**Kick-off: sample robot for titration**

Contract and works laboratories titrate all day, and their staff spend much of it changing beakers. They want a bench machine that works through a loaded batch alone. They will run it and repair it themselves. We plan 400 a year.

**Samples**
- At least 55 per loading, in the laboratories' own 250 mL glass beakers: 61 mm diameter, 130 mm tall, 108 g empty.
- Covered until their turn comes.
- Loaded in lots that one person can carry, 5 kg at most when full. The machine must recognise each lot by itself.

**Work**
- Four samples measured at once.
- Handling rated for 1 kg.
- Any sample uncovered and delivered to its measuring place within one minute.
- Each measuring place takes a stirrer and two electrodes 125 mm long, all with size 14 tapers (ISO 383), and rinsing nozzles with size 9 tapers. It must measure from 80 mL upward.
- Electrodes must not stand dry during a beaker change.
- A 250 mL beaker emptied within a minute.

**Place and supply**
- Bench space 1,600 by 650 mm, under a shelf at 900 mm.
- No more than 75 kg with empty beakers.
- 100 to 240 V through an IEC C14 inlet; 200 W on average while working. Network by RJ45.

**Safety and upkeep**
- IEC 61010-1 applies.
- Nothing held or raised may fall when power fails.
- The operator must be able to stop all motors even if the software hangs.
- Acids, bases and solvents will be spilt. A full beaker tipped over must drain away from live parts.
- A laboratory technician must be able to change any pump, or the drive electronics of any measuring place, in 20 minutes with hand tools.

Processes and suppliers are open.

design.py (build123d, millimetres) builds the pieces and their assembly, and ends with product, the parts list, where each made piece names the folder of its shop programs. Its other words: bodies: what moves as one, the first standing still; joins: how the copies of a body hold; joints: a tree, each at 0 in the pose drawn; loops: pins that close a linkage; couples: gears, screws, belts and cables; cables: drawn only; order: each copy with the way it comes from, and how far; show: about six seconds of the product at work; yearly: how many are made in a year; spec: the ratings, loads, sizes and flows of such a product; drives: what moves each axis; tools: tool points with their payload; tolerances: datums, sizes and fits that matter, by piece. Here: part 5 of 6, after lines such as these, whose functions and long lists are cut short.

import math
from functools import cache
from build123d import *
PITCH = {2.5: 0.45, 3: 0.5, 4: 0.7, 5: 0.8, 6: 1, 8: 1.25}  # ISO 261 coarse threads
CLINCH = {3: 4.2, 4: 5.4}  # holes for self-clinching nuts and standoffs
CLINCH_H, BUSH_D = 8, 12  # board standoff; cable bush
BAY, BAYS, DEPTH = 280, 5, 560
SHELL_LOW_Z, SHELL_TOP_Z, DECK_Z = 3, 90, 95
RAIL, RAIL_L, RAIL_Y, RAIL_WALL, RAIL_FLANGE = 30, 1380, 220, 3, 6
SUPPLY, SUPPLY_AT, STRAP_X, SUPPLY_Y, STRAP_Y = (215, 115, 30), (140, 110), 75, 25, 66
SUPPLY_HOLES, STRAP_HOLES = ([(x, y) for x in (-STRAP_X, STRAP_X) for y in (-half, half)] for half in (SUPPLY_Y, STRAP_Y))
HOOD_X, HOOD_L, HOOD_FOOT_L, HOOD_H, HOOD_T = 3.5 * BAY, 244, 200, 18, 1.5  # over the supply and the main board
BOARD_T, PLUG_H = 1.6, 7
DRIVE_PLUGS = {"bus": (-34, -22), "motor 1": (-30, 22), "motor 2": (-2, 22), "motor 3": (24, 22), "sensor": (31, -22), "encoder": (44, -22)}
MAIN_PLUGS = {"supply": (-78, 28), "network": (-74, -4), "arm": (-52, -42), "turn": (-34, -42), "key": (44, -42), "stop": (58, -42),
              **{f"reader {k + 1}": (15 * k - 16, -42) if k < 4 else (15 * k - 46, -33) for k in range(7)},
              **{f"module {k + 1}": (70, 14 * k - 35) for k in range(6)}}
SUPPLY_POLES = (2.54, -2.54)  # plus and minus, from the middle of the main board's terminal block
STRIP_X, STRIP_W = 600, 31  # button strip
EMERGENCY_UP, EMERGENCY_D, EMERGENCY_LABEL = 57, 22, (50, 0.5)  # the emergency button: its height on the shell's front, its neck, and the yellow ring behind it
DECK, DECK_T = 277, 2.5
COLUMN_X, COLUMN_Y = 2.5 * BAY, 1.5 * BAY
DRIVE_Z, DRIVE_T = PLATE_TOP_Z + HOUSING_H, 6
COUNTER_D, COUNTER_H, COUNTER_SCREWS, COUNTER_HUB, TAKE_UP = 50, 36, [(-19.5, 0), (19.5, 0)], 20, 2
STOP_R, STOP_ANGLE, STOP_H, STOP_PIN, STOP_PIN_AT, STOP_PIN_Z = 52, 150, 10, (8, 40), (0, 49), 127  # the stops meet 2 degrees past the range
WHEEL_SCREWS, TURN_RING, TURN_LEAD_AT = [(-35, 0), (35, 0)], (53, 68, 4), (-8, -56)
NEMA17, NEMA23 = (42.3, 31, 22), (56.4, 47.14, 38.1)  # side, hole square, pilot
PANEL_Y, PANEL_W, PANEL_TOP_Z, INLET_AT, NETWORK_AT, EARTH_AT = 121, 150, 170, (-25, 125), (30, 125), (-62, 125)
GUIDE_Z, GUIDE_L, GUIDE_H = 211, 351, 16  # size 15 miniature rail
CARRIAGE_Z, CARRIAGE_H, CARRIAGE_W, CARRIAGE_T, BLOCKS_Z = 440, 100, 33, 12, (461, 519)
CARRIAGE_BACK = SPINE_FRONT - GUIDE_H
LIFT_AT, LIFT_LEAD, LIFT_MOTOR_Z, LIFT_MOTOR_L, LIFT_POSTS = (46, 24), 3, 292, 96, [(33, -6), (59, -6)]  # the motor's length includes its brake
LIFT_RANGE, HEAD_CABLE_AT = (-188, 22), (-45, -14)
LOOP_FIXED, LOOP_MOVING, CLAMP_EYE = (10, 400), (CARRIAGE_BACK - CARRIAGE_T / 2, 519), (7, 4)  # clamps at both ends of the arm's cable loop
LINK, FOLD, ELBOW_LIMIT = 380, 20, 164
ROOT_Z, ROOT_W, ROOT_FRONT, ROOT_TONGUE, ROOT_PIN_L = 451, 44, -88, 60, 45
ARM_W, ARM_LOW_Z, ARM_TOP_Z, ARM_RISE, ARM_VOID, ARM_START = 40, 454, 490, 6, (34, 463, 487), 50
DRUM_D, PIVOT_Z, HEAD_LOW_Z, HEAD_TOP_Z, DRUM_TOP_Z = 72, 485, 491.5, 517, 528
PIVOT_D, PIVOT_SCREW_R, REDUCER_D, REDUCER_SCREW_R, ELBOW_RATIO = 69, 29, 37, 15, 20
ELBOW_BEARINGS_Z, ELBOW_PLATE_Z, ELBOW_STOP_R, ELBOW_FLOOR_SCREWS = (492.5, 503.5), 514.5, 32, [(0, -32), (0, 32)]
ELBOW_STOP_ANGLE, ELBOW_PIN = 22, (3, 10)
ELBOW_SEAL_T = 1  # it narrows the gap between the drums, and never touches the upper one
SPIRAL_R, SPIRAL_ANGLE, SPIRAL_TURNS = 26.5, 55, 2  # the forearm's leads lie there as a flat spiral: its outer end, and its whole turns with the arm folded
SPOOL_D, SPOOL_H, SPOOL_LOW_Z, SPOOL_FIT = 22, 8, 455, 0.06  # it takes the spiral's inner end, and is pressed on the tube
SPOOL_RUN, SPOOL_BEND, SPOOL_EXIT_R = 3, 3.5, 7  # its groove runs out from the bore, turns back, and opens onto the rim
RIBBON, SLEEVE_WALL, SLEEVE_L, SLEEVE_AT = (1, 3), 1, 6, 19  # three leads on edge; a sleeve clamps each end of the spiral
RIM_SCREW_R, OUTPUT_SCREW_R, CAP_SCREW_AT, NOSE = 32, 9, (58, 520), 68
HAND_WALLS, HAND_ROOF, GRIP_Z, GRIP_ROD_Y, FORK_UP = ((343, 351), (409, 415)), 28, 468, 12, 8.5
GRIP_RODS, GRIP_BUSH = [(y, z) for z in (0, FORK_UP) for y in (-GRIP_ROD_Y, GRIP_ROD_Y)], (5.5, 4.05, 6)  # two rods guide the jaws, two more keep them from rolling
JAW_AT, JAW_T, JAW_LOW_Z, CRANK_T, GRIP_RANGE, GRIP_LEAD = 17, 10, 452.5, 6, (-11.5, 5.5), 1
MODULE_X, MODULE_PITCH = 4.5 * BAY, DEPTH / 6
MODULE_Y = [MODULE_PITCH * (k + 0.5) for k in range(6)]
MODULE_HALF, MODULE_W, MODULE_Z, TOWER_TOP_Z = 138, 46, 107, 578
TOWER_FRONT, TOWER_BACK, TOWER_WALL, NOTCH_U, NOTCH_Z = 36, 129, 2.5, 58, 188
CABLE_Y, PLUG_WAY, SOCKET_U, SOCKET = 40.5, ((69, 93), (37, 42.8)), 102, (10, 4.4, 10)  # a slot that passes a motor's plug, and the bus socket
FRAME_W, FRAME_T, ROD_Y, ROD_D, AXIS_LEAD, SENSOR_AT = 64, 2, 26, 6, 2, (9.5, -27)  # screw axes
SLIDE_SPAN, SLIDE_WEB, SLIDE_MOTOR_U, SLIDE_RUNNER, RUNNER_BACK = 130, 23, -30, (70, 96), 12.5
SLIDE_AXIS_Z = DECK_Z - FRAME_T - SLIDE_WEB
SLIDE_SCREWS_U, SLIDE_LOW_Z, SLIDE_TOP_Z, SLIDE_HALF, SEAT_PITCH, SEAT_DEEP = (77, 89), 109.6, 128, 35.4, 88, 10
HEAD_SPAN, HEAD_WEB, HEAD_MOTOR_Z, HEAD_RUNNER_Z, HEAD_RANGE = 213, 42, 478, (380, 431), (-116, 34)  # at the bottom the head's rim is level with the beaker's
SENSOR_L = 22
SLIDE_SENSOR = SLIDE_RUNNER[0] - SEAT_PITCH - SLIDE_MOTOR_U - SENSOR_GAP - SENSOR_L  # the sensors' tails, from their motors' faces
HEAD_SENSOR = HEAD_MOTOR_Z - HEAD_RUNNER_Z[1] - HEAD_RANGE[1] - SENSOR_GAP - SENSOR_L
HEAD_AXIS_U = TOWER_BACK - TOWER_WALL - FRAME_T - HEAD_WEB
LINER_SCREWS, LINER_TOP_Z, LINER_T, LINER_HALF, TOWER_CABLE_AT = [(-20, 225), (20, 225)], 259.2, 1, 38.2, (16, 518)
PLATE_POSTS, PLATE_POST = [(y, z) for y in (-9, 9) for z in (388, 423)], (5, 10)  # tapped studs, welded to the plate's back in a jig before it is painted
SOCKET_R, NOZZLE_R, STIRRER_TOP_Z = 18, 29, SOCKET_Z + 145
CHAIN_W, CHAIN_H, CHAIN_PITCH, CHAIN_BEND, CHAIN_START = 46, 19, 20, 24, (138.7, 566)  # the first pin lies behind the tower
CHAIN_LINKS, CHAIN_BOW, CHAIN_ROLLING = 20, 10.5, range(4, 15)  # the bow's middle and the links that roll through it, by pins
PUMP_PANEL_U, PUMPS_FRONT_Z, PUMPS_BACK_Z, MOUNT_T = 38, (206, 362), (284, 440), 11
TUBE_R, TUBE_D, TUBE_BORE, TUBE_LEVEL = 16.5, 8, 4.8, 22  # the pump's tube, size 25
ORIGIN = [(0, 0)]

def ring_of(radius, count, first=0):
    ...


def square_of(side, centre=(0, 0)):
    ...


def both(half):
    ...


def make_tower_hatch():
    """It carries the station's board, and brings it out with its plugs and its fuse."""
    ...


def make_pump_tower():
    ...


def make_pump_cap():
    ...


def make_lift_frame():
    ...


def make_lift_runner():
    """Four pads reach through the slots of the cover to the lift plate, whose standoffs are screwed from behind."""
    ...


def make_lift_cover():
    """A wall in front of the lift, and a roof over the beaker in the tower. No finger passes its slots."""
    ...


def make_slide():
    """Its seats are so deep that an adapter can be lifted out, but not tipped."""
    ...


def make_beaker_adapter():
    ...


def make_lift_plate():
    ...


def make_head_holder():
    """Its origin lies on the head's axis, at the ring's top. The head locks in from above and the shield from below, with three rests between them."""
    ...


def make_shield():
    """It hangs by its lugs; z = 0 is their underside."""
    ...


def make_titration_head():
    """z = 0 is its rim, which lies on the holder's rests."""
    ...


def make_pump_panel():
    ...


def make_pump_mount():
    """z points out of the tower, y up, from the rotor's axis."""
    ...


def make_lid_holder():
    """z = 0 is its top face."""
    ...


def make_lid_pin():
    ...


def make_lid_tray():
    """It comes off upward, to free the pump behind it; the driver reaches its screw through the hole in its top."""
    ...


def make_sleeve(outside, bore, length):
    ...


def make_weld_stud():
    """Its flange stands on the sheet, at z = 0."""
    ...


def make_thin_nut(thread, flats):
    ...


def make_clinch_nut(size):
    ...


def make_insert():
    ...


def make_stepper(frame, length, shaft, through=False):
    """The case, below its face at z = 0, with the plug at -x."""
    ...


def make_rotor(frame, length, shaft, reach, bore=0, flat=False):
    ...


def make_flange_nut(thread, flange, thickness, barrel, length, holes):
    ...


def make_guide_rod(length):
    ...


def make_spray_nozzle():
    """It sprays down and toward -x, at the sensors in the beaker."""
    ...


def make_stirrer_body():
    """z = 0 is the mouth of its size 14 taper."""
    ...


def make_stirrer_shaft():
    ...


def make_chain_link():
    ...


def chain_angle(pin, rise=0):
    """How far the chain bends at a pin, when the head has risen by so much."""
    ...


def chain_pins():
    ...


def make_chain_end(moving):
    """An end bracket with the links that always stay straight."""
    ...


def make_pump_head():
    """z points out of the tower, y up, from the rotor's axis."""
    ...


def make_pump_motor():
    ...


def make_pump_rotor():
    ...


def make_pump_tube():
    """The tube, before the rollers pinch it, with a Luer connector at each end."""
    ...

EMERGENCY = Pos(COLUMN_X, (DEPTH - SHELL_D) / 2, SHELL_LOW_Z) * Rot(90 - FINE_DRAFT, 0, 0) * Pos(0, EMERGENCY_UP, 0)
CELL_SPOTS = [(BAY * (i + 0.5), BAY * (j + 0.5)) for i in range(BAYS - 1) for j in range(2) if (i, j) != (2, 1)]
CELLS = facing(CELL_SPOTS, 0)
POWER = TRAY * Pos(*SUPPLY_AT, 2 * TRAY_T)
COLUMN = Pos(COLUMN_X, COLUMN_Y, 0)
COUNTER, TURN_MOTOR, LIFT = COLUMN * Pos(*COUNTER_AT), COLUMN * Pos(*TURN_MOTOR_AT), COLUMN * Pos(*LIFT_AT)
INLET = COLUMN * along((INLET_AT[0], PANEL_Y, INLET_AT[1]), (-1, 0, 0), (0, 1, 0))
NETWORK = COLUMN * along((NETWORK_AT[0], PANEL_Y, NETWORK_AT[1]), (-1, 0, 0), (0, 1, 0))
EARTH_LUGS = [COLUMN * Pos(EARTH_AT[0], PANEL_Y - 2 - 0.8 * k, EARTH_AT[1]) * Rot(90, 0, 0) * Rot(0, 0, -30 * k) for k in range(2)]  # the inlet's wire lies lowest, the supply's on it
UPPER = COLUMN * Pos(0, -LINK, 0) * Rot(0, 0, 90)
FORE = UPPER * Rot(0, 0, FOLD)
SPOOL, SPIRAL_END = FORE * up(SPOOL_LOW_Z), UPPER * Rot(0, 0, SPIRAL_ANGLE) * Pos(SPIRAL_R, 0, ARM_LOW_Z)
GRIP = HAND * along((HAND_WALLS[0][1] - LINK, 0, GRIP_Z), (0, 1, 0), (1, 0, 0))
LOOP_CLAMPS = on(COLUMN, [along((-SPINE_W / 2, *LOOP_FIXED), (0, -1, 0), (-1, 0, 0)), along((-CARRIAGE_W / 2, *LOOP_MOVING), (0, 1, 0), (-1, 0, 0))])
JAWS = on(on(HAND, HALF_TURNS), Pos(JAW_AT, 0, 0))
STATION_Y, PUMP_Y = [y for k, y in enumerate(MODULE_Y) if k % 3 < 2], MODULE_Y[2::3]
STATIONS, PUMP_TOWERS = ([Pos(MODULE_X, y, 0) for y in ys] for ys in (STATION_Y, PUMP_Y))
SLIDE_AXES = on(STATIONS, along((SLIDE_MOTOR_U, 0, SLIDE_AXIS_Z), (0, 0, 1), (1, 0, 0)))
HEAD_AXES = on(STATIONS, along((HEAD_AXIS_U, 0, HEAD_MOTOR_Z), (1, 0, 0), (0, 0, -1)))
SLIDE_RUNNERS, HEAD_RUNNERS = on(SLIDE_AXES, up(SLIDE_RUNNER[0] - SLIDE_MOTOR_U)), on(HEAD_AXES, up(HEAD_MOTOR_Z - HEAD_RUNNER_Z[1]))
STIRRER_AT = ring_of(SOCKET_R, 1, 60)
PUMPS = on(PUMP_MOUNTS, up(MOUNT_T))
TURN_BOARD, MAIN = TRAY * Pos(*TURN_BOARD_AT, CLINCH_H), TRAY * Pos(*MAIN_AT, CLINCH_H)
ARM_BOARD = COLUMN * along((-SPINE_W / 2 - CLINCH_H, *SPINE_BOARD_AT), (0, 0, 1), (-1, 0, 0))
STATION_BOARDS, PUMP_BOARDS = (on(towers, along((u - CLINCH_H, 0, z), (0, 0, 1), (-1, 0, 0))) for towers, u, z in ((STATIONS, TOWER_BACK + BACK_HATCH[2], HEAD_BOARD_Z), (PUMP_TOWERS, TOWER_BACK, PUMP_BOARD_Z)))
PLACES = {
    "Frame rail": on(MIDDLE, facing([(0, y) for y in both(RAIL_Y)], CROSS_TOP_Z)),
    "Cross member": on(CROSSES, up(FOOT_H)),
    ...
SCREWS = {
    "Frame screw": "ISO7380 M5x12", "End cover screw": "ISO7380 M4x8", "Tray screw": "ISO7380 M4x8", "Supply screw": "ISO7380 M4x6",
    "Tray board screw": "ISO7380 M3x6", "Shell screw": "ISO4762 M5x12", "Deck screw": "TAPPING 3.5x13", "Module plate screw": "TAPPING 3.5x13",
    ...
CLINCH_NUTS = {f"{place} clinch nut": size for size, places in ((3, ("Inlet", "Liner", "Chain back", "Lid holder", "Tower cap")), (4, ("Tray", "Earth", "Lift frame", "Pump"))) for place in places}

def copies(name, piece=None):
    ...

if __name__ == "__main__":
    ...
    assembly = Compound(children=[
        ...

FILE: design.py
        *copies("Slide", make_slide()),  # Slide
        *copies("Slide screw"),  # Slide screw
        *copies("Beaker adapter", make_beaker_adapter()),  # Beaker adapter
        *copies("Lift frame", make_lift_frame()),  # Lift frame
        *copies("Lift runner", make_lift_runner()),  # Lift runner
        *copies("Lift rod", make_guide_rod(HEAD_SPAN)),  # Lift rod
        *copies("Lift rod screw"),  # Lift rod screw
        *copies("Lift motor", make_stepper(NEMA17, 40, 8)),  # Lift motor
        *copies("Lift lead screw", make_rotor(NEMA17, 40, 8, HEAD_SPAN - 2)),  # Lift lead screw
        *copies("Lift nut", make_flange_nut(8, 22, 3.5, 10.2, 11.5, ring_of(8, 4))),  # Lift nut
        *copies("Lift motor screw"),  # Lift motor screw
        *copies("Lift nut screw"),  # Lift nut screw
        *copies("Lift home sensor", make_sleeve(5, 0, SENSOR_L)),  # Lift home sensor
        *copies("Lift sensor nut", make_thin_nut(5, 8)),  # Lift sensor nut
        *copies("Lift cover", make_lift_cover()),  # Lift cover
        *copies("Lift cover screw"),  # Lift cover screw
        *copies("Lift frame screw"),  # Lift frame screw
        *copies("Lift frame clinch nut", make_clinch_nut(4)),  # Lift frame clinch nut
        *copies("Tower hatch", make_tower_hatch()),  # Tower hatch
        *copies("Tower hatch screw"),  # Tower hatch screw
        *copies("Tower standoff", make_sleeve(CLINCH[3], 3, CLINCH_H)),  # Tower standoff
        *copies("Tower board screw"),  # Tower board screw
        *copies("Lift plate", make_lift_plate()),  # Lift plate
        *copies("Lift plate standoff", make_weld_stud()),  # Lift plate standoff
        *copies("Lift plate washer", make_sleeve(7, 3.2, 0.5)),  # Lift plate washer
        *copies("Lift plate screw"),  # Lift plate screw
        *copies("Head holder", make_head_holder()),  # Head holder
        *copies("Holder screw"),  # Holder screw
        *copies("Shield", make_shield()),  # Shield
        *copies("Titration head", make_titration_head()),  # Titration head
        *copies("Spray nozzle", make_spray_nozzle()),  # Spray nozzle
        *copies("Rod stirrer", make_stirrer_body()),  # Rod stirrer
        *copies("Stirrer shaft", make_stirrer_shaft()),  # Stirrer shaft
        *copies("Chain fixed end", make_chain_end(False)),  # Chain fixed end
        *copies("Chain moving end", make_chain_end(True)),  # Chain moving end
        *copies("Chain link", make_chain_link()),  # Chain link
        *copies("Chain front screw"),  # Chain front screw
        *copies("Chain back screw"),  # Chain back screw
        *copies("Chain back clinch nut", make_clinch_nut(3)),  # Chain back clinch nut
        *copies("Pump tower", make_pump_tower()),  # Pump tower
        *copies("Pump cap", make_pump_cap()),  # Pump cap
        *copies("Pump panel", make_pump_panel()),  # Pump panel
        *copies("Pump mount", make_pump_mount()),  # Pump mount
        *copies("Pump head", make_pump_head()),  # Pump head
        *copies("Pump motor", make_pump_motor()),  # Pump motor
        *copies("Pump rotor", make_pump_rotor()),  # Pump rotor
        *copies("Pump tube", make_pump_tube()),  # Pump tube
        *copies("Pump screw"),  # Pump screw
        *copies("Pump clinch nut", make_clinch_nut(4)),  # Pump clinch nut
        *copies("Lid holder", make_lid_holder()),  # Lid holder
        *copies("Lid holder screw"),  # Lid holder screw
        *copies("Lid holder clinch nut", make_clinch_nut(3)),  # Lid holder clinch nut
        *copies("Lid pin", make_lid_pin()),  # Lid pin
        *copies("Lid pin screw"),  # Lid pin screw
        *copies("Lid tray", make_lid_tray()),  # Lid tray
        *copies("Lid tray insert", make_insert()),  # Lid tray insert
        *copies("Lid tray screw"),  # Lid tray screw
    ])


# The product

def every(*pieces):
    return [f"{piece}-{k + 1}" for piece in pieces for k in range(len(PLACES[piece]))]


def share(k, count, *pieces):
    """The copies that belong to the k-th of count like units."""
    return [name for piece in pieces for n, name in enumerate(every(piece)) if n * count // len(PLACES[piece]) == k]


def pairs(first, second, how):
    """Joins each copy of the first piece to its own copy of the second."""
    first, second = (every(p) if isinstance(p, str) else p for p in (first, second))
    return [[name, second[n * len(second) // len(first)], how] for n, name in enumerate(first)]


def point(frame, x=0, y=0, z=0):
    return [round(v, 3) for v in (frame * Pos(x, y, z)).position]


def way(frame, x=0, y=0, z=0):
    return [round(v, 6) for v in (frame * Pos(x, y, z)).position - frame.position]


def made(material, finish, *pieces, **more):
    return {piece: {"folder": piece.lower().replace(" ", "_"), "material": material, "finish": finish, **more} for piece in pieces}


def bought(name, material, finish, grams, threads=(), **more):
    return {"bought": name, "material": material, "finish": finish, "grams": grams, **({"threads": list(threads)} if threads else {}), **more}


def thread(d, start, end, spots=ORIGIN, male=False, pitch=None):
    return [{"male": male, "d": d, "pitch": pitch or PITCH[d], "from": [x, y, start], "to": [x, y, end]} for x, y in spots]


def hub_thread(bore, hub, level=4, d=3):
    return [{"male": False, "d": d, "pitch": PITCH[d], "from": [hub / 2, 0, level], "to": [bore / 2, 0, level]}]


def bearing(piece, name, grams):
    return {f"{piece} {ring} ring": bought(name, "bearing steel", "ground steel", grams / 2) for ring in ("outer", "inner")}

def axis_pieces(name, span):
    unit = f"lead screw stepper motor NEMA 17, 40 long with its encoder, 0.3 N m, 1.2 A, Tr8 x 2, {span - 2} long"
    return {f"{name} motor": bought(unit, "laminated steel", "black paint", 230, thread(3, 0, -4.5, square_of(NEMA17[1]))),
            f"{name} lead screw": bought(unit, "stainless steel 304", "steel", 45 + span // 3, thread(8, 3, span - 2, male=True, pitch=AXIS_LEAD)),
            f"{name} nut": bought(unit, "brass", "brass", 14, thread(8, -3.5, 11.5, pitch=AXIS_LEAD)),
            f"{name} rod": bought(f"guide rod 6 h6 x {span}, hardened and ground, both ends tapped M3", "stainless steel 420", "ground steel", round(span * 0.21), thread(3, 0, 9) + thread(3, span, span - 9)),
            f"{name} home sensor": HOME_SENSOR, f"{name} sensor nut": SENSOR_NUT}


WHITE, TEAL, GREY, DARK = "#ececec", "#3b8f8a", "#7b7b7b", "#555555"
HOME_SENSOR = bought("home sensor, reflex light barrier M5 x 22, 5 V", "stainless steel 303", "steel", 4, thread(5, 0, SENSOR_L, male=True))
SENSOR_NUT = {"bought": "ISO4035 M5"}
TURN_MOTOR_NAME = "stepper motor NEMA 23, 72 long with its encoder, 1.0 N m, 1.5 A"
LIFT_MOTOR_NAME = "stepper motor NEMA 17, 96 long with its encoder and a spring-applied brake of 0.25 N m, 24 V 5 W; 0.45 N m, 1.7 A"
ELBOW_MOTOR_NAME = "hollow shaft stepper motor NEMA 17 x 21, bore 8, 0.17 N m, 1.0 A"
REDUCER_NAME = "cycloidal reducer 37 mm, hollow shaft, 20:1"
# Grease can let the single-start thread slip, so the motor's brake keeps the arm up without power; the arm's weight takes up the nut's play
LIFT_SCREW_NAME = f"lead screw Tr12 x {LIFT_LEAD} with machined ends and flanged nut"
# With the friction of the guides, 40 N at the fingers ask 61 N of each nut, or 0.072 N m; the bridge's current sets the force
GRIP_MOTOR_NAME = "planetary gear motor 16 mm with encoder, 24 V, 19:1, 900 rpm, 0.08 N m"
GRIP_SCREW_NAME = "lead screw Tr6 x 1, right and left hand, with two knurled flange nuts"
GUIDE_NAME = "profile rail and carriage miniature 15, standard, 351 long, 4.61 kN"
STIRRER_NAME = "rod stirrer with DC motor 24 V 3 W and propeller, size 14 taper"
CHAIN_NAME = "energy chain 46 x 19, pitch 20, radius 48, 20 links, with end brackets"
PUMP_NAME = "peristaltic pump, 3 rollers, 300 mL/min, with gear motor 37 mm, 24 V, 200 rpm, 0.3 N m"

PIECES = {
    **made("aluminium 6063-T6", "aluminium", "Frame rail", "Cross member", "Spine"),
    **made("aluminium 6063-T6", f"{WHITE} paint", "End cover", "Column strip", "Column shell", "Upper arm", "Forearm", "Station tower", "Pump tower"),
    **made("aluminium 6061-T6", "aluminium", "Column plate", "Bearing housing", "Drive plate", "Counter housing", "Head plate", "Carriage", "Nut bracket", "Lift motor plate", "Gripper frame"),
    **made("aluminium 6061-T6", f"{WHITE} paint", "Turntable", "Arm root", "Elbow housing", "Elbow head"),
    **made("aluminium 6061-T6", "#333333 anodised aluminium", "Finger crank", "Jaw"),
    **made("aluminium 5052-H32", f"{WHITE} paint", "Elbow floor", "Forearm cover", "Gripper floor", "Hatch cover", "Tower hatch"),
    **made("aluminium 5052-H32", f"{GREY} paint", "Module plate"),
    **made("aluminium 5052-H32", f"{TEAL} paint", "Right column panel", "Left column panel", "Tower liner"),
    **made("galvanised steel DX51D", "zinc steel", "Electronics tray", "Connector panel", "Slide frame", "Lift frame", "Supply strap", "Drip hood"),
    **made("steel DC01", f"{TEAL} paint", "Pump panel", "Lift plate"),
    **made("stainless steel 304", f"{DARK} paint", "Lid holder"),
    **made("aluminium 6063-T6", f"{GREY} paint", "Lid tray"),
    **made("stainless steel 304", "steel", "Elbow clamp ring", "Cable tube", "Lift cover"),
    **made("stainless spring steel 301", "steel", "Elbow plate"),
    **made("stainless steel 303", "steel", "Countershaft", "Elbow pivot", "Lid pin"),
    **made("stainless steel 420", "steel", "Finger"),
    **made("steel C45", "blackened steel", "Hollow shaft"),
    **made("acetal (POM)", "white plastic", "Slide runner", "Lift runner", "Cable spool"),
    **made("PBT-GF30 V0", f"{WHITE} plastic", "Bay shell", "Middle shell", "Pedestal", "Elbow cap", "Gripper housing", "Pump mount"),
    **made("PBT-GF30 V0", f"{GREY} plastic", "Rack deck", "Column cap", "Station cap", "Pump cap"),
    **made("PBT-GF30", f"{GREY} plastic", "Module foot", "Pump foot"),
    **made("PP", f"{WHITE} plastic", "Rack body", "Head holder", "Titration head"),
    **made("PP", f"{WHITE} plastic", "Label clip", flexible=True),
    **made("PP", f"{TEAL} plastic", "Rack base", "Lid"),
    **made("PP-GF30", f"{TEAL} plastic", "Rack handle"),
    **made("PP", f"{DARK} plastic", "Rack top"),
    **made("PP", f"{GREY} plastic", "Slide", "Beaker adapter", "Spill channel"),
    **made("copolyester", f"clear {TEAL} plastic", "Shield"),
    **made("rubber EPDM", "black rubber", "Lid seal"),
    **made("FR4", "green plastic", "Main board", "Drive board"),
    **{name: {"bought": size} for name, size in SCREWS.items()},
    **{name: {"bought": "STANDOFF M3x8"} for name in ("Tray standoff", "Tower standoff")},
    **{name: {"bought": f"CLINCH M{size}"} for name, size in CLINCH_NUTS.items()},
    **{f"{place} stop pin": bought(f"hardened dowel pin {d} m6 x {length}, steel, ISO 8734", "hardened steel, 60 HRC", "ground steel", grams)
       for place, (d, length), grams in (("Turn", STOP_PIN, 16), ("Elbow", ELBOW_PIN, 0.6))},
    "Grip journal pin": {"bought": "ISO2338 3x12"}, "Grip rod": {"bought": "ISO2338 4x70"}, "Spine dowel": {"bought": "ISO2338 4x16"},
    "Root dowel": bought(f"slotted spring pin ISO 8752 4 x {ROOT_PIN_L}, heavy duty, 11.24 kN", "spring steel", "blackened steel", 2.8),
    "Bearing nut, thread lock": {"bought": "ISO4035 M8"},
    "Rubber foot": bought("rubber foot 20 x 8 with stud M6 x 6", "rubber", "black rubber", 7, thread(6, 0, -6, male=True)),
    "Stop spacer": bought("aluminium round spacer M6 x 10, plain, outside 12", "aluminium", "aluminium", 2),
    "Rubber stop": bought("rubber sleeve 11.6 x 16 x 10", "rubber", "black rubber", 1),
    "Power supply": bought("enclosed power supply 100-240 V to 24 V, 320 W, 13.4 A, with fan and terminal cover", "aluminium", "aluminium", 900, thread(4, 0, 5, SUPPLY_HOLES)),
    "Mains inlet": bought("C14 mains inlet with two-pole switch and fuse drawer, 250 V 10 A, screw flange, with a fuse T 5 A", "PA6-GF30 V0", "black plastic", 30),
    "Network socket": bought("RJ45 panel feed-through M20", "PA6", "black plastic", 12, thread(20, 0, -12, male=True, pitch=1)),
    "Network nut": bought("panel nut M20 x 1", "PA6", "black plastic", 1, thread(20, 0, 4, pitch=1)),
    "Earth lug": bought("ring terminal M4 for the earth wire", "copper", "tin", 0.5),
    "Earth lock washer": bought("toothed lock washer DIN 6798 A 4.3", "spring steel", "zinc steel", 0.1),
    "Button strip": bought("membrane power key with light bar, 5 V, self-adhesive", "PET", f"{TEAL} plastic", 3),
    "Emergency label": bought("yellow ring 50 for an emergency button, self-adhesive", "PET", "#f2c500 plastic", 1),
    "Emergency button": bought("latching emergency stop button M22, IEC 60947-5-5, 30 deep, with an opening contact", "PA6-GF30 V0", "#c0281e plastic", 25, thread(EMERGENCY_D, 0, -15, male=True, pitch=1)),
    "Emergency nut": bought("panel nut M22 x 1", "PA6", "black plastic", 2, thread(EMERGENCY_D, 0, 4, pitch=1)),
    "Rack reader": bought("RFID reader module 13.56 MHz, 5 V, self-adhesive", "FR4", "green paint", 9),
    "Rack tag": bought("RFID disc tag 25, with a centre hole", "PVC", "white plastic", 1),
    "Beaker": bought("glass sample beaker 250 mL, 61 x 130", "glass", "clear", 108),
    "Hole plug": bought("hole plug 15", "LDPE", f"{WHITE} plastic", 1),
    **bearing("Turn bearing", "thin section bearing 50 x 65 x 7, radial, 6.1 kN", 51),
    **bearing("Elbow bearing", "thin section bearing 45 x 58 x 7, radial, 5.4 kN", 40),
    **{f"{piece} bearing {ring} ring": {"bought": f"BEARING {size}"} for piece, size in (("Counter", 6001), ("Screw", 688)) for ring in ("outer", "inner")},
    "Shaft locknut": bought("self-locking bearing locknut M50 x 1.5", "steel C45", "blackened steel", 135, thread(50, 0, 11, pitch=1.5)),
    "Counter spacer": bought("spacer ring 12 x 16 x 5", "steel", "steel", 3),
    "Turn pulley": bought("timing pulley HTD 3M, 120 teeth, 15 mm belt, bore 55, drilled and reamed to order", "aluminium", "aluminium", 390, thread(4, 0, -12, WHEEL_SCREWS)),
    "Counter pulley": bought("timing pulley HTD 3M, 64 teeth, 9 mm belt, bore 12", "aluminium", "aluminium", 96, hub_thread(12, COUNTER_HUB, d=4)),
    "Pinion pulley": bought("timing pulley HTD 3M, 24 teeth, 15 mm belt, bore 12", "aluminium", "aluminium", 18, hub_thread(12, COUNTER_HUB, d=4)),
    "Motor pulley": bought("timing pulley HTD 3M, 16 teeth, 9 mm belt, bore 6.35", "aluminium", "aluminium", 8, hub_thread(6.35, 15)),
    "First belt": bought("timing belt HTD 3M, 3 mm pitch, 9 wide, endless, 270 long", "rubber", "black rubber", 6, flexible=True),
    "Second belt": bought("timing belt HTD 3M, 3 mm pitch, 15 wide, endless, 420 long", "rubber", "black rubber", 15, flexible=True),
    "Turn motor": bought(TURN_MOTOR_NAME, "laminated steel", "black paint", 560, thread(5, 0, -8, square_of(NEMA23[1]))),
    "Turn rotor": bought(TURN_MOTOR_NAME, "steel", "steel", 220),
    "Main lift home sensor": HOME_SENSOR, "Main lift sensor nut": SENSOR_NUT,
    "Turn encoder ring": bought("magnetic encoder ring 53 x 68 x 4, absolute", "steel", "blackened steel", 34),
    "Turn encoder head": bought("magnetic encoder read head with two holes and a socket, 17 bit, SSI, 5 V", "PBT-GF30", "black plastic", 2),
    "Cable clamp": bought("cable clamp 6, for an M3 screw", "PA6", "black plastic", 0.4),
    "Ribbon clamp": bought("silicone sleeve 2 x 4 x 6", "silicone", "#d8d8d8 plastic", 0.1),
    "Bus socket": bought("panel socket, 4 ways, 2.5 mm pitch, keyed, 6.5 A, snap-in", "PA6", "white plastic", 1),
    **{f"{place} cable bush": bought(f"cable bush for a hole of {d}", "PA6", "black plastic", 0.3) for place, d in (("Column", BUSH_D), ("Tower", BUSH_D), ("Elbow", 8), ("Turn", 8))},
    "Guide rail": bought(GUIDE_NAME, "bearing steel", "ground steel", 372),
    "Guide block": bought(GUIDE_NAME, "bearing steel", "ground steel", 59, thread(3, GUIDE_H, GUIDE_H - 4, [(x, y) for x in both(12.5) for y in both(10)])),
    "Main lift motor": bought(LIFT_MOTOR_NAME, "laminated steel", "black paint", 450, thread(3, 0, -4.5, square_of(NEMA17[1]))),
    "Main lift rotor": bought(LIFT_MOTOR_NAME, "steel", "steel", 85),
    "Main lift lead screw": bought(LIFT_SCREW_NAME, "stainless steel 303", "steel", 178, thread(12, 10, 254, male=True, pitch=LIFT_LEAD) + thread(8, 260, 264, male=True)),
    "Main lift nut": bought(LIFT_SCREW_NAME, "acetal (POM)", "black plastic", 8, thread(12, -4, 18, pitch=LIFT_LEAD)),
    "Shaft coupling": bought("shaft coupling 19 x 20 for set screws, bores 5 and 8", "aluminium", "aluminium", 13, hub_thread(5, 19) + hub_thread(8, 19, 16)),
    "Motor post": bought("hexagon standoff M4 x 100, male and female", "steel", "zinc steel", 31, thread(4, 0, -6, male=True) + thread(4, 100, 94)),
    "Board post": bought("hexagon standoff M3 x 8, male and female", "brass", "brass", 2, thread(3, 0, -6, male=True) + thread(3, 8, 2)),
    "Lift plate standoff": bought("tapped weld stud M3, 5 x 10, small flange", "steel", "steel", 1.3, thread(3, PLATE_POST[1], PLATE_POST[1] - 6)),
    "Lift plate washer": {"bought": "ISO7089 M3"}, "Lid tray insert": {"bought": "INSERT M3x5"},
    "Hatch post": bought("hexagon standoff M3 x 12, male and female", "brass", "brass", 3, thread(3, 0, -6, male=True) + thread(3, 12, 6)),
    "Elbow motor": bought(ELBOW_MOTOR_NAME, "laminated steel", "black paint", 115),
    "Elbow rotor": bought(ELBOW_MOTOR_NAME, "steel", "steel", 35),
    "Reducer case": bought(REDUCER_NAME, "steel", "steel", 85, thread(3, 0, 7, ring_of(REDUCER_SCREW_R, 4))),
    "Reducer eccentric": bought(REDUCER_NAME, "steel", "steel", 12),
    "Reducer output": bought(REDUCER_NAME, "steel", "steel", 35, thread(3, 10.45, 4.45, ring_of(OUTPUT_SCREW_R, 4, 45))),
    "Elbow seal": bought(f"gap seal ring 69 x 72 x {ELBOW_SEAL_T}, self-adhesive", "rubber NBR", "black rubber", 0.4),
    "Elbow encoder ring": bought("magnetic encoder ring 45 x 54 x 4, absolute", "steel", "blackened steel", 16),
    "Elbow encoder head": bought("magnetic encoder read head with one hole and a socket, 17 bit, SSI, 5 V", "PBT-GF30", "black plastic", 1),
    "Pivot circlip": bought("external snap ring SW 45, without lugs", "spring steel", "blackened steel", 3.6, flexible=True),
    "Grip motor": bought(GRIP_MOTOR_NAME, "steel", "steel", 48),
    "Grip motor shaft": bought(GRIP_MOTOR_NAME, "steel", "steel", 1),
    "Grip lead screw": bought(GRIP_SCREW_NAME, "stainless steel 303", "steel", 10),
    "Grip nut": bought(GRIP_SCREW_NAME, "phosphor bronze", "bronze", 4),
    "Jaw bush": bought(f"plain bush 4 x 5.5 x 6, dry running, bore {GRIP_BUSH[1]} when pressed in", "acetal (POM)", "white plastic", 0.1),
    "Finger tip": bought("silicone sleeve 3.8 x 7 x 9", "silicone", "#d8d8d8 plastic", 0.3),
    **axis_pieces("Slide", SLIDE_SPAN), **axis_pieces("Lift", HEAD_SPAN),
    "Spray nozzle": bought("spray nozzle with angled stem, size 9 taper", "PTFE", "#e4eee6 plastic", 4),
    "Rod stirrer": bought(STIRRER_NAME, "PP", f"{WHITE} plastic", 105),
    "Stirrer shaft": bought(STIRRER_NAME, "PP", f"{WHITE} plastic", 15),
    **{name: bought(CHAIN_NAME, "PA6-GF30", "black plastic", grams) for name, grams in (("Chain fixed end", 34), ("Chain link", 5.5), ("Chain moving end", 29))},
    "Pump head": bought(PUMP_NAME, "PPS-GF40", "black plastic", 95),
    "Pump motor": bought(PUMP_NAME, "steel", "steel", 210),
    "Pump rotor": bought(PUMP_NAME, "acetal (POM)", "white plastic", 20),
    "Pump tube": bought(PUMP_NAME, "TPE", "#e4eee6 plastic", 5, tube=TUBE_D),
}

FOUR, EIGHT = range(len(STATIONS)), range(len(PUMPS))
BODIES = {
    "base": [],
    "column": every("Hollow shaft", "Turn bearing inner ring", "Shaft locknut", "Turn pulley", "Turn pulley screw", "Turn stop pin", "Turn encoder ring", "Turntable", "Turntable screw", "Spine", "Column strip", "Spine screw", "Spine dowel",
                    "Guide rail", "Guide rail screw", "Main lift motor", "Lift motor plate", "Main lift motor screw", "Motor post", "Motor post screw", "Head plate", "Head plate screw",
                    "Screw bearing outer ring", "Main lift home sensor", "Main lift sensor nut", "Column cable bush", "Board post", "Arm board screw", "Right column panel", "Left column panel", "Column panel screw", "Column shell",
                    "Column shell screw", "Column cap", "Column cap screw") + ["Drive board-2", "Cable clamp-1", "Cable clamp screw-1"],
    "countershaft": every("Countershaft", "Counter bearing inner ring", "Counter spacer", "Counter pulley", "Pinion pulley", "Counter set screw"),
    "turn rotor": every("Turn rotor", "Motor pulley", "Motor set screw"),
    "lift rotor": every("Main lift rotor", "Shaft coupling", "Coupling set screw", "Main lift lead screw", "Screw bearing inner ring", "Bearing nut, thread lock"),
    "upper arm": every("Guide block", "Carriage", "Block screw", "Nut bracket", "Nut bracket screw", "Main lift nut", "Main lift nut screw", "Arm root", "Root screw", "Root dowel", "Upper arm", "Upper arm screw",
                       "Elbow housing", "Elbow floor", "Elbow floor screw", "Elbow pivot", "Pivot screw", "Elbow stop pin", "Elbow motor", "Elbow motor screw", "Reducer case", "Reducer screw",
                       "Elbow seal", "Elbow bearing inner ring", "Elbow encoder ring", "Pivot circlip") + ["Cable clamp-2", "Cable clamp screw-2", "Ribbon clamp-1"],
    "elbow rotor": every("Elbow rotor", "Reducer eccentric"),
    "forearm": every("Elbow head", "Elbow bearing outer ring", "Elbow encoder head", "Elbow encoder screw", "Cable tube", "Cable spool", "Reducer output", "Elbow plate", "Elbow clamp ring", "Elbow cable bush", "Output screw", "Rim screw", "Elbow cap", "Elbow cap screw", "Forearm",
                     "Forearm cover", "Forearm screw", "Gripper screw", "Gripper housing", "Gripper frame", "Gripper floor", "Gripper floor screw", "Grip motor", "Grip motor set screw",
                     "Grip journal pin", "Grip rod") + ["Ribbon clamp-2"],
    "grip rotor": every("Grip motor shaft", "Grip lead screw"),
    **{name: share(k, 2, "Jaw", "Jaw bush", "Grip nut", "Finger crank", "Crank screw", "Finger", "Finger tip") for k, name in enumerate(("outer jaw", "inner jaw"))},
    **{f"slide {k + 1}": share(k, 4, "Slide runner", "Slide nut", "Slide nut screw", "Slide", "Slide screw", "Beaker adapter") for k in FOUR},
    **{f"slide screw {k + 1}": share(k, 4, "Slide lead screw") for k in FOUR},
    **{f"head {k + 1}": share(k, 4, "Lift runner", "Lift nut", "Lift nut screw", "Lift plate", "Lift plate standoff", "Lift plate washer", "Lift plate screw", "Head holder", "Holder screw", "Shield",
                              "Titration head", "Spray nozzle", "Rod stirrer", "Chain moving end", "Chain front screw") for k in FOUR},
    **{f"chain {k + 1} link {n}": [link] for k in FOUR for n, link in zip(CHAIN_ROLLING, share(k, 4, "Chain link"))},
    **{f"head screw {k + 1}": share(k, 4, "Lift lead screw") for k in FOUR},
    **{f"stirrer {k + 1}": share(k, 4, "Stirrer shaft") for k in FOUR},
    **{f"pump {k + 1}": share(k, 8, "Pump rotor") for k in EIGHT},
}

JOINS = [
    *pairs("Tray standoff", "Electronics tray", "press"), *pairs("Lid tray insert", "Pump foot", "press"),
    *pairs("Tower standoff", every("Tower hatch", "Pump tower"), "press"), *pairs("Tower cap clinch nut", every("Station tower", "Pump tower"), "press"),
    *pairs("Pump clinch nut", [f"Pump {piece}-{k}" for k in (1, 2) for piece in ("panel", "tower")], "press"),
    *(join for place, sheet in (("Tray", "Electronics tray"), ("Inlet", "Connector panel"), ("Earth", "Connector panel"), ("Liner", "Tower liner"), ("Lift frame", "Lift frame"),
                                ("Chain back", "Station tower"), ("Lid holder", "Pump panel")) for join in pairs(f"{place} clinch nut", sheet, "press")),
    # Cable bushes, bus sockets and hole plugs snap into their holes; their barbs are not drawn
    *pairs("Hole plug", "Pedestal", "press"), *pairs("Bus socket", every("Module foot", "Pump foot"), "press"),
    *pairs("Column cable bush", every("Spine", "Spine", "Head plate"), "press"), *pairs("Elbow cable bush", "Elbow clamp ring", "press"), *pairs("Turn cable bush", "Drive plate", "press"),
    *pairs("Tower cable bush", "Station tower", "press"),
    ["Emergency label-1", "Middle shell-1", "glue"], ["Button strip-1", "Middle shell-1", "glue"],  # it is self-adhesive, like the readers and the elbow's seal; metal seats take retaining compound
    *pairs("Rack reader", "Rack deck", "glue"), *pairs("Label clip", "Rack body", "weld"),  # ultrasonic, in a jig
    *pairs("Lift plate standoff", "Lift plate", "weld"),  # by capacitor discharge, which leaves the face unmarked
    *([channel, rail, "rests"] for channel in every("Spill channel") for rail in every("Frame rail")),  # on its pegs, shut in by the shells
    *pairs("Rack base", "Rack deck", "rests"), *pairs("Beaker", "Rack base", "rests"), *pairs("Lid seal", "Beaker", "rests"),
    *pairs("Lid seal", "Lid", "press"), *pairs("Rubber stop", "Stop spacer", "press"), *pairs("Finger tip", "Finger", "press"),  # stretched on
    *pairs("Turn bearing outer ring", "Bearing housing", "press"), *pairs("Turn bearing inner ring", "Hollow shaft", "press"), *pairs("Turn stop pin", "Turn pulley", "press"),
    *pairs("Counter bearing outer ring", "Counter housing", "press"), *pairs("Counter bearing inner ring", "Countershaft", "press"),
    *pairs("Screw bearing outer ring", "Head plate", "press"),
    *pairs("Elbow stop pin", "Elbow pivot", "press"), *pairs("Reducer eccentric", "Elbow rotor", "press"), *pairs("Elbow seal", "Elbow housing", "glue"),
    *pairs("Elbow bearing outer ring", "Elbow head", "press"), *pairs("Elbow bearing inner ring", "Elbow pivot", "press"), *pairs("Elbow encoder ring", "Elbow pivot", "glue"),
    *pairs("Turn encoder ring", "Hollow shaft", "glue"), *pairs("Cable tube", "Reducer output", "glue"),
    *pairs("Cable spool", "Cable tube", "press"), *pairs("Ribbon clamp", every("Elbow housing", "Cable spool"), "press"),
    *(join for pin, held in (("Spine dowel", ("Spine", "Turntable")), ("Root dowel", ("Arm root", "Carriage"))) for piece in held for join in pairs(pin, piece, "press")),
    # The links are bonded to their tongues with epoxy, in a jig that holds them straight; their screws hold them while it cures
    *pairs("Arm root", "Upper arm", "glue"), *pairs("Elbow housing", "Upper arm", "glue"), *pairs("Elbow head", "Forearm", "glue"),
    *pairs("Grip rod", "Gripper frame", "glue"), *pairs("Grip journal pin", "Gripper frame", "glue"), *pairs("Grip nut", "Jaw", "press"), *pairs("Jaw bush", "Jaw", "press"),
    *pairs("Grip lead screw", "Grip motor shaft", "glue"), *pairs("Finger", "Finger crank", "press"),
    *pairs("Beaker adapter", "Slide", "rests"), *pairs("Shield", "Head holder", "snap"), *pairs("Titration head", "Head holder", "snap"),  # bayonets with detents
    *pairs("Spray nozzle", "Titration head", "press"), *pairs("Rod stirrer", "Titration head", "press"),  # taper seats, pushed in and pulled by hand
]

UP, DOWN, RIGHT, LEFT, BACK, FRONT = [0, 0, 1], [0, 0, -1], [1, 0, 0], [-1, 0, 0], [0, 1, 0], [0, -1, 0]
OUTWARD, INWARD, FORE_LEFT, FORE_RIGHT = way(FORE, 1), way(FORE, -1), way(FORE, 0, 1), way(FORE, 0, -1)


def joint(name, kind, holder, at, axis, span=None, moves=None):
    return {"name": name, "type": kind, "on": holder, "moves": moves or name, "at": at, "axis": axis, **({"range": list(span)} if span else {})}


def chain_joint(k, n):
    holder = f"chain {k + 1} link {n - 1}" if n > CHAIN_ROLLING.start else "base"
    return {**joint(f"chain {k + 1} link {n}", "hinge", holder, point(STATIONS[k] * chain_pins()[n]), FRONT, (-15 - chain_angle(n), 30 - chain_angle(n))), "limp": True}


JOINTS = [
    joint("turn", "hinge", "base", point(COLUMN, z=DRIVE_Z), UP, (-135, 135), "column"),
    joint("countershaft", "hinge", "base", point(COUNTER, z=DRIVE_Z), UP),
    joint("turn rotor", "hinge", "base", point(TURN_MOTOR, z=DRIVE_Z), UP),
    {**joint("lift", "slide", "column", point(COLUMN, 0, CARRIAGE_BACK, sum(BLOCKS_Z) / 2), UP, LIFT_RANGE, "upper arm"), "after": {"turn": 135, "elbow": 180 - FOLD}},  # the arm swings clear of the lids first
    joint("lift rotor", "hinge", "column", point(LIFT, z=LIFT_MOTOR_Z), UP),
    joint("elbow", "hinge", "upper arm", point(UPPER, z=ELBOW_BEARINGS_Z[1]), UP, (180 - ELBOW_LIMIT - FOLD, 180 + ELBOW_LIMIT - FOLD), "forearm"),
    joint("elbow rotor", "hinge", "upper arm", point(UPPER, z=PIVOT_Z), UP),
    # These fingers hold 47 to 76 mm; smaller vessels take other cranks, which are not drawn
    joint("grip", "slide", "forearm", point(JAWS[0], z=GRIP_Z), OUTWARD, GRIP_RANGE, "outer jaw"),
    joint("grip rotor", "hinge", "forearm", point(GRIP), OUTWARD),
    joint("inner jaw", "slide", "forearm", point(JAWS[1], z=GRIP_Z), INWARD, GRIP_RANGE),
    *(joint(f"slide {k + 1}", "slide", "base", point(SLIDE_RUNNERS[k]), RIGHT, (-SEAT_PITCH, 0)) for k in FOUR),
    *(joint(f"slide screw {k + 1}", "hinge", "base", point(SLIDE_AXES[k]), RIGHT) for k in FOUR),
    *(joint(f"head {k + 1}", "slide", "base", point(HEAD_RUNNERS[k]), UP, HEAD_RANGE) for k in FOUR),
    *(joint(f"head screw {k + 1}", "hinge", "base", point(HEAD_AXES[k]), UP) for k in FOUR),
    *(joint(f"stirrer {k + 1}", "hinge", f"head {k + 1}", point(PLACES["Rod stirrer"][k]), UP) for k in FOUR),
    *(joint(f"pump {k + 1}", "hinge", "base", point(PUMPS[k]), way(PUMPS[k], z=1)) for k in EIGHT),
    *(chain_joint(k, n) for k in FOUR for n in CHAIN_ROLLING),
]
LOOPS = [{"between": [f"chain {k + 1} link {CHAIN_ROLLING[-1]}", f"head {k + 1}"], "at": point(STATIONS[k] * chain_pins()[CHAIN_ROLLING.stop]), "axis": FRONT} for k in FOUR]

COUPLES = [
    {"follows": "countershaft", "drive": "turn", "between": ["Pinion pulley-1", "Turn pulley-1"], "belt": "Second belt-1"},
    {"follows": "turn rotor", "drive": "countershaft", "between": ["Motor pulley-1", "Counter pulley-1"], "belt": "First belt-1"},
    {"follows": "lift rotor", "drive": "lift", "ratio": -360 / LIFT_LEAD, "between": ["Main lift lead screw-1", "Main lift nut-1"], "unit": True},
    {"follows": "elbow rotor", "drive": "elbow", "ratio": -ELBOW_RATIO, "between": ["Reducer eccentric-1", "Reducer output-1"], "unit": True},
    {"follows": "grip rotor", "drive": "grip", "ratio": -360 / GRIP_LEAD, "between": ["Grip lead screw-1", "Grip nut-1"], "unit": True},
    {"follows": "inner jaw", "drive": "grip rotor", "ratio": -GRIP_LEAD / 360, "between": ["Grip nut-2", "Grip lead screw-1"], "unit": True},
    *({"follows": f"{name} screw {k + 1}", "drive": f"{name} {k + 1}", "ratio": -360 / AXIS_LEAD, "between": [f"{piece} lead screw-{k + 1}", f"{piece} nut-{k + 1}"], "unit": True}
      for name, piece in (("slide", "Slide"), ("head", "Lift")) for k in FOUR),
]

DRIVES = [
    {"joint": "turn", "by": ["Turn motor-1", "Turn rotor-1"], "rated": 5, "peak": 8, "speed": 60},
    {"joint": "lift", "by": ["Main lift motor-1", "Main lift rotor-1"], "rated": 60, "peak": 150, "speed": 75},
    {"joint": "elbow", "by": ["Elbow motor-1", "Elbow rotor-1"], "rated": 2, "peak": 2.7, "speed": 90},
    {"joint": "grip", "by": ["Grip motor-1", "Grip motor shaft-1"], "rated": 40, "peak": 80, "speed": 15},
    *({"joint": f"slide {k + 1}", "by": [f"Slide motor-{k + 1}", f"Slide lead screw-{k + 1}"], "rated": 15, "peak": 60, "speed": 50} for k in FOUR),
    *({"joint": f"head {k + 1}", "by": [f"Lift motor-{k + 1}", f"Lift lead screw-{k + 1}"], "rated": 30, "peak": 100, "speed": 25} for k in FOUR),
    *({"joint": f"stirrer {k + 1}", "by": [f"Rod stirrer-{k + 1}", f"Stirrer shaft-{k + 1}"], "rated": 0.01, "peak": 0.03, "speed": 12000} for k in FOUR),
    *({"joint": f"pump {k + 1}", "by": [f"Pump motor-{k + 1}", f"Pump rotor-{k + 1}"], "rated": 0.3, "peak": 0.65, "speed": 1200} for k in EIGHT),
]


def cable(d, finish, *legs):
    """A cable by the corners of its way; a leg is a body, a frame and corners in it. Corners are rounded to 3.1 diameters."""
    corners = [(body, (frame * Pos(*spot)).position) for body, frame, *spots in legs for spot in spots]
    ways = [b - a for (_, a), (_, b) in zip(corners, corners[1:])]
    stops = [(*corners[0], ways[0])]
    for (body, corner), before, after in zip(corners[1:], ways, ways[1:]):
        back = 3.1 * d * math.tan(math.radians(before.get_angle(after) / 2))
        stops += [(body, corner - before.normalized() * back, before), (body, corner + after.normalized() * back, after)][:1 + (back > 0.3)]
    stops.append((*corners[-1], ways[-1]))
    return {"d": d, "finish": finish, "through": [[body, [round(v, 2) for v in at], [round(v, 4) for v in along.normalized()]] for body, at, along in stops]}


def twin(d, finishes, *legs):
    """Two leads side by side along one way: a DC motor's plus and minus, or a stepper's two twisted pairs."""
    leads = [cable(d, finish, *legs) for finish in finishes]
    for one, side in zip(leads, (-1, 1)):
        for stop in one["through"]:
            stop[1] = [round(v + 0.36 * d * side, 2) for v in stop[1]]
    return leads


def lead(body, frame, plugs, name, height, aside=0):
    """The leg that rises from a plug on a board."""
    x, y = plugs[name]
    return body, frame, (x + aside, y, BOARD_T + PLUG_H), (x + aside, y, BOARD_T + PLUG_H + height)


def back(leg):
    return *leg[:2], *leg[:1:-1]


WORLD, BUS, THIN, FLEX, SHEATH = Location(), 3.4, 1.6, 1, "grey plastic"
STEPPER_PINS, SINGLE_PINS, PUMP_PINS = -6.25, -5, (-8.75, -3.75)  # from the middle of a plug
PAIRS, POLES = (SHEATH, "black plastic"), ("#c0281e plastic", "black plastic")


def bus(plug, board, *legs, body="base"):
    return cable(BUS, SHEATH, lead("base", MAIN, MAIN_PLUGS, plug, 10.7), *legs, back(lead(body, board, DRIVE_PLUGS, "bus", 10.7)))


def supply_lead(finish, aside):
    """One pole of the 24 V, from the supply's terminal strip to the main board."""
    start, end = -35 - aside, MAIN_PLUGS["supply"][1] + aside
    return cable(2.4, finish, ("base", POWER, (17 - SUPPLY[0] / 2, start, 20), (aside - 120, start, 20)), ("base", MAIN, (aside - 110, end, 5), (-83, end, 5)))


def module_bus(k, board, side, level, *corners):
    """The bus to the socket in a module's foot, and on from there to its board."""
    tower, plug = Pos(MODULE_X, MODULE_Y[k], 0), f"module {k + 1}"
    return [cable(BUS, SHEATH, lead("base", MAIN, MAIN_PLUGS, plug, 10.7), ("base", MAIN, (130, MAIN_PLUGS[plug][1], BOARD_T + PLUG_H + 10.7)),
                  ("base", tower, (-100, side, level), (SOCKET_U, side, level), (SOCKET_U, side, MODULE_Z - SOCKET[2]))),
            cable(BUS, SHEATH, ("base", tower, (SOCKET_U, side, MODULE_Z + 1), *corners), back(lead("base", board, DRIVE_PLUGS, "bus", 10.7)))]


def reader_cable(k):
    """Each reader has a cable and a plug of its own; those above the hood go down through its open corners."""
    (x, y), lane = CELL_SPOTS[k], 113 + 2.5 * k
    beside, way = HOOD_X - HOOD_FOOT_L / 2 - 6, 1 if y > BAY else -1
    down, under = (DEPTH / 2 + way * (RAIL_Y - inward) for inward in (6, 30))
    corners = [(x, y - 15, 72), (beside, down, 72), (beside, down, 54), (beside, under, 54)] if x > beside else [(x, y - 15, 36), *[(x + 30, lane, 36)] * (y > BAY), (x + 60, lane, 36), (880, lane, 36)]
    return cable(2, SHEATH, ("base", WORLD, (x, y - 15, DECK_Z - DECK_T - 2), *corners), back(lead("base", MAIN, MAIN_PLUGS, f"reader {k + 1}", 23 if x > beside else 9)))


def station_cables(k):
    """Each lead to the board hangs in a loop beside the lift, so that the hatch can be drawn 100 mm out."""
    tower, board, head, pins = STATIONS[k], STATION_BOARDS[k], f"head {k + 1}", chain_pins()
    down, side, (across, level), plug = sum(PLUG_WAY[0]) / 2, CABLE_Y, TOWER_CABLE_AT, NEMA17[0] / 2 + 6
    carriers = ["base"] + [f"chain {k + 1} link {n}" for n in CHAIN_ROLLING] + [head]
    inside = [(body, tower * pin, (CHAIN_PITCH / 2, -across, 0)) for body, pin in zip(carriers, pins[CHAIN_ROLLING.start - 1:])]
    socket = (pins[-1].position.X, across, pins[-1].position.Z - 8)
    return [
        *module_bus(MODULE_Y.index(STATION_Y[k]), board, side, 30, (SOCKET_U, side, 290), (104, -39, 290), (104, -39, 400), (104, -14, 400)),
        *twin(THIN, PAIRS, lead("base", board, DRIVE_PLUGS, "motor 1", 9.5, STEPPER_PINS), ("base", tower, (104, side, 334), (104, side, 400), (down, side, 400), (down, side, SLIDE_AXIS_Z), (SLIDE_MOTOR_U - 36, side, SLIDE_AXIS_Z), (SLIDE_MOTOR_U - 36, plug, SLIDE_AXIS_Z))),
        *twin(THIN, PAIRS, lead("base", board, DRIVE_PLUGS, "motor 2", 9.5, STEPPER_PINS), ("base", tower, (104, 37.5, 362), (104, 37.5, 305), (90, 37.5, 305), (HEAD_AXIS_U, 37.5, HEAD_MOTOR_Z + 36), (HEAD_AXIS_U, plug, HEAD_MOTOR_Z + 36))),
        *(cable(THIN, SHEATH, ("base", axis[k], (*SENSOR_AT, tail), (SENSOR_AT[0], -24.5, -36), (5.5, -24.5, -36))) for axis, tail in ((SLIDE_AXES, SLIDE_SENSOR), (HEAD_AXES, HEAD_SENSOR))),
        *twin(THIN, ["black plastic"] * 2, lead("base", board, DRIVE_PLUGS, "motor 3", 9.5, SINGLE_PINS), ("base", tower, (104, 34.5, 389), (104, 34.5, 340), (116, 34.5, 340), (116, 34.5, level), (116, across, level), (CHAIN_START[0], across, level), (CHAIN_START[0], across, CHAIN_START[1])),
              *inside, (head, tower, socket)),
        *twin(THIN, [f"{WHITE} plastic"] * 2, (head, tower, socket, (socket[0], across, 560), (*STIRRER_AT[0], 560), (*STIRRER_AT[0], STIRRER_TOP_Z + 13))),
    ]


def pump_cables(k):
    tower, board = PUMP_TOWERS[k], PUMP_BOARDS[k]
    motors = [("motor 1", z, PUMP_PANEL_U + 46, 94) for z in PUMPS_FRONT_Z] + [("motor 2", z, TOWER_BACK - 46, 73) for z in PUMPS_BACK_Z]
    return [*module_bus(3 * k + 2, board, -CABLE_Y, 39, (SOCKET_U, -CABLE_Y, 130), (101.7, -22, 170)),
            *(one for n, (plug, z, end, run) in enumerate(motors)
              for one in twin(1.2, POLES, lead("base", board, DRIVE_PLUGS, plug, 7, PUMP_PINS[n % 2]), ("base", tower, (run, 26 + 3 * n, 470), (run, 26 + 3 * n, z), (run, 0, z), (end, 0, z))))]

def into_arm(plug, pins, aside):
    """The way of a highly flexible lead that hangs in a loop between two clamps in the column, and runs through the arm's root."""
    (x0, y0, _), (x1, y1, _) = (point(COLUMN.inverse() * clamp, CLAMP_EYE[0], 0, CLAMP_EYE[1]) for clamp in LOOP_CLAMPS)
    y0, y1, level = y0 + aside, y1 + aside, 466 + aside
    return (lead("column", ARM_BOARD, DRIVE_PLUGS, plug, 18, pins), ("column", COLUMN, (-58, y0, 440), (-58, y0, 410), (x0, y0, 410), (x0, y0, 380), (x0, y0, 336), (-30, y1, 336)),
            ("upper arm", COLUMN, (-30, y1, 470), (-30, y1, 492), (x1, y1, 508), (x1, y1, 532), (x1, -38, 532), (-8, -38, 500), (-8, -38, level), (-17.3, -47, level), (-17.3, -73, level),
             (-7, -88, level + 2), (-7, ROOT_FRONT - ROOT_TONGUE - 10, level + 2)))


def to_elbow(aside):
    return "upper arm", UPPER, (110, 3 + aside, 466), (80, 3 + aside, 466)


def from_elbow(aside, *corners):
    """Out of the cable tube, and down into the elbow's head."""
    return "forearm", FORE, (0, aside, 510), (0, aside, 521.5), (corners[0][0], aside, 521.5), *corners


def spiral(level):
    """A lead's turns from the housing's groove in to the spool. With the arm folded they lie toward the wall; unfolding winds them in."""
    sweep, drop, steps = 360 * SPIRAL_TURNS + FOLD + 180 - SPIRAL_ANGLE, SPIRAL_R - SPOOL_D / 2 - FLEX, 20
    stops = []
    for part in (n / steps for n in range(1, steps + 1)):
        radius, frame = SPIRAL_R - drop * part ** 2, UPPER * Rot(0, 0, SPIRAL_ANGLE + sweep * part)
        heading = Vector(-2 * drop * part / math.radians(sweep), radius).normalized()
        stops.append(["upper arm" if part < 0.9 else "forearm", point(frame, radius, 0, ARM_LOW_Z + level + (SPOOL_LOW_Z - ARM_LOW_Z) * part), way(frame, *heading)])
    return stops


def through_elbow(arriving, leaving):
    """Carries each lead on from the upper arm to the forearm: down into the housing's groove, round the spiral, through the spool and up the cable tube."""
    leads = []
    for k, (first, last) in enumerate(zip(arriving, leaving)):
        level, back_y, turn_x, rise_x = SLEEVE_WALL + (k + 0.5) * FLEX, -2 * SPOOL_BEND, SPOOL_RUN + SPOOL_BEND, (k - 2) * FLEX
        outer = cable(FLEX, SHEATH, ("upper arm", UPPER, (56, 3.4, 465.5 + k), (48 - k / 2, 3.4, 465.5 + k)),
                      ("upper arm", SPIRAL_END, (0, k / 2 - 32.5, level), (0, -SLEEVE_AT, level), (0, 0, level)))
        inner = cable(FLEX, SHEATH, ("forearm", SPOOL, (-SLEEVE_L / 2, back_y, level), (turn_x, back_y, level), (turn_x, 0, level), (rise_x, 0, level), (rise_x, 0, 2 * SPOOL_H)))
        leads.append({**first, "through": first["through"] + outer["through"] + spiral(level) + inner["through"] + last["through"]})
    return leads


# Supply: mains 100 to 240 V, through the inlet's switch and fuse, to the 24 V 13.4 A supply.
# Earth: 1.5 mm2 from the inlet to a screw of its own on the panel, and 1.5 mm2 from that screw to the supply's earth terminal.
# 24 V and its return go on a lead of 1.5 mm2 each to the main board, whose 15 A fuse and two switches in series feed the bus: 24 V and CAN to each drive board, on 0.5 mm2 and plugs of 6.5 A.
# A pump tower's outlet has a 6.3 A fuse (2.4 A with four pumps running, 5.2 A with all four at their peak), the others 3 A; a drive board's own 8 A fuse only backs these up.
# The controller works one switch. The other hangs on a latch that the power key clears by itself, so the key cuts all drives whatever the controller does.
# The emergency button's opening contact lies in the latch's holding line: pressed, it clears the latch, and keeps it clear until it is released and the key is pressed.
# Either switch raises the bus in 20 ms, at under 4 A, and opens within 1 ms. The controller reads the volts behind each switch, and tries both before it arms.
# The stations' screws lock themselves, so their steppers are off at rest. Eight pumps 4.8 A, four stirrers 0.8 A, the arm's three steppers 1.1 A, its brake 0.2 A and logic 0.4 A make 7.3 A,
# or 195 W from the mains; with all eight station steppers moving too it is 10.1 A, and with all eight pumps at their peak instead 12.9 A.
# Each board makes its own 5 V (1 A on the main board, 0.5 A on the others) for encoders and sensors, and 3.3 V for its controller.
# A drive board has five chopping bridges. The controller sets each one's current, from 0 to 2.2 A (sine and cosine for microsteps), and reads it back at its shunt.
# Plugs "motor 1" and "motor 2" carry two bridges, an encoder and a home sensor or brake, "motor 3" one bridge and an encoder, "encoder" an absolute read head.
# Turn board: turn motor, 1.5 A, and its read head. Arm board: lift, 1.7 A, with its home sensor and its brake, which a transistor on the board opens once the motor holds; elbow, 1.0 A, with its read head; gripper, 0.5 A.
# Station boards: slide and head, 1.2 A each, with their home sensors; stirrer, 0.2 A, through the chain. Pump boards: four pumps of 0.6 A, two on a plug.
# Each rack reader has 5 V and an I2C branch of its own on the main board; the power key, the emergency button and the network have a plug each there.
# The gripper's two leads and the elbow's read head lead cross the elbow as a clock spring: between their two clamps they are bonded side by side
# into a ribbon, which stands on edge and winds on and off the spool. From there on they turn with the forearm, and lie still in the cable tube.
# The motors' encoders, the lift's brake and the stations' home sensors share their motor's loom, of which only the power leads are drawn
CABLES = [
    cable(4.6, "black plastic", ("base", INLET, (0, -13, -28), (0, -13, -50)), ("base", COLUMN, (70, 68, 100), (112, 42, 62), (126, 10, 27), (150, 10, 27), (168, 10, 39)), ("base", POWER, (17 - SUPPLY[0] / 2, 40, 21))),  # with a drip loop
    cable(2.4, "#9acd32 plastic", ("base", INLET, (8, -13, -28), (8, -13, -40)), ("base", COLUMN, (EARTH_AT[0], 90, 96), (EARTH_AT[0], PANEL_Y - 2.4, 96), (EARTH_AT[0], PANEL_Y - 2.4, EARTH_AT[1] - 14))),
    cable(2.4, "#9acd32 plastic", ("base", EARTH_LUGS[1], (0, -14, 0.4), (0, -28, 0.4)), ("base", COLUMN, (-76, 76, 98), (66, 76, 94), (112, 48, 62), (126, 16, 27), (150, 16, 27), (168, 16, 39)),
          ("base", POWER, (17 - SUPPLY[0] / 2, 46, 21))),
    *(supply_lead(finish, aside) for finish, aside in zip(POLES, SUPPLY_POLES)),
    cable(4, "#3060b0 plastic", ("base", NETWORK, (0, 0, -26), (0, 0, -42)), ("base", COLUMN, (80, 62, 108), (100, 20, 70), (122, -20, 40)), ("base", MAIN, (-125, MAIN_PLUGS["network"][1], 8), (-85, MAIN_PLUGS["network"][1], 8))),
    cable(0.6, SHEATH, ("base", WORLD, (STRIP_X, 0, 88.6), (STRIP_X, 0, 90.7), (STRIP_X, 20, 90.7), (STRIP_X - 10, 25, 58), (STRIP_X - 10, 85, 58), (STRIP_X - 10, 110, 36), (880, 110, 36)), back(lead("base", MAIN, MAIN_PLUGS, "key", 5))),
    cable(2, SHEATH, ("base", EMERGENCY, (0, 0, EMERGENCY_LABEL[1] - 30)), ("base", WORLD, (COLUMN_X, 104, 60), (COLUMN_X, 104, 36), (880, 104, 36)), back(lead("base", MAIN, MAIN_PLUGS, "stop", 9))),
    *(reader_cable(k) for k in range(len(CELLS))),
    bus("turn", TURN_BOARD, ("base", WORLD, (860, 140, 41.3))),
    *twin(THIN, PAIRS, lead("base", TURN_BOARD, DRIVE_PLUGS, "motor 1", 7, STEPPER_PINS), ("base", TURN_MOTOR, (55, -45, 37.6), (55, 0, DRIVE_Z - 68), (NEMA23[0] / 2 + 6, 0, DRIVE_Z - 68))),
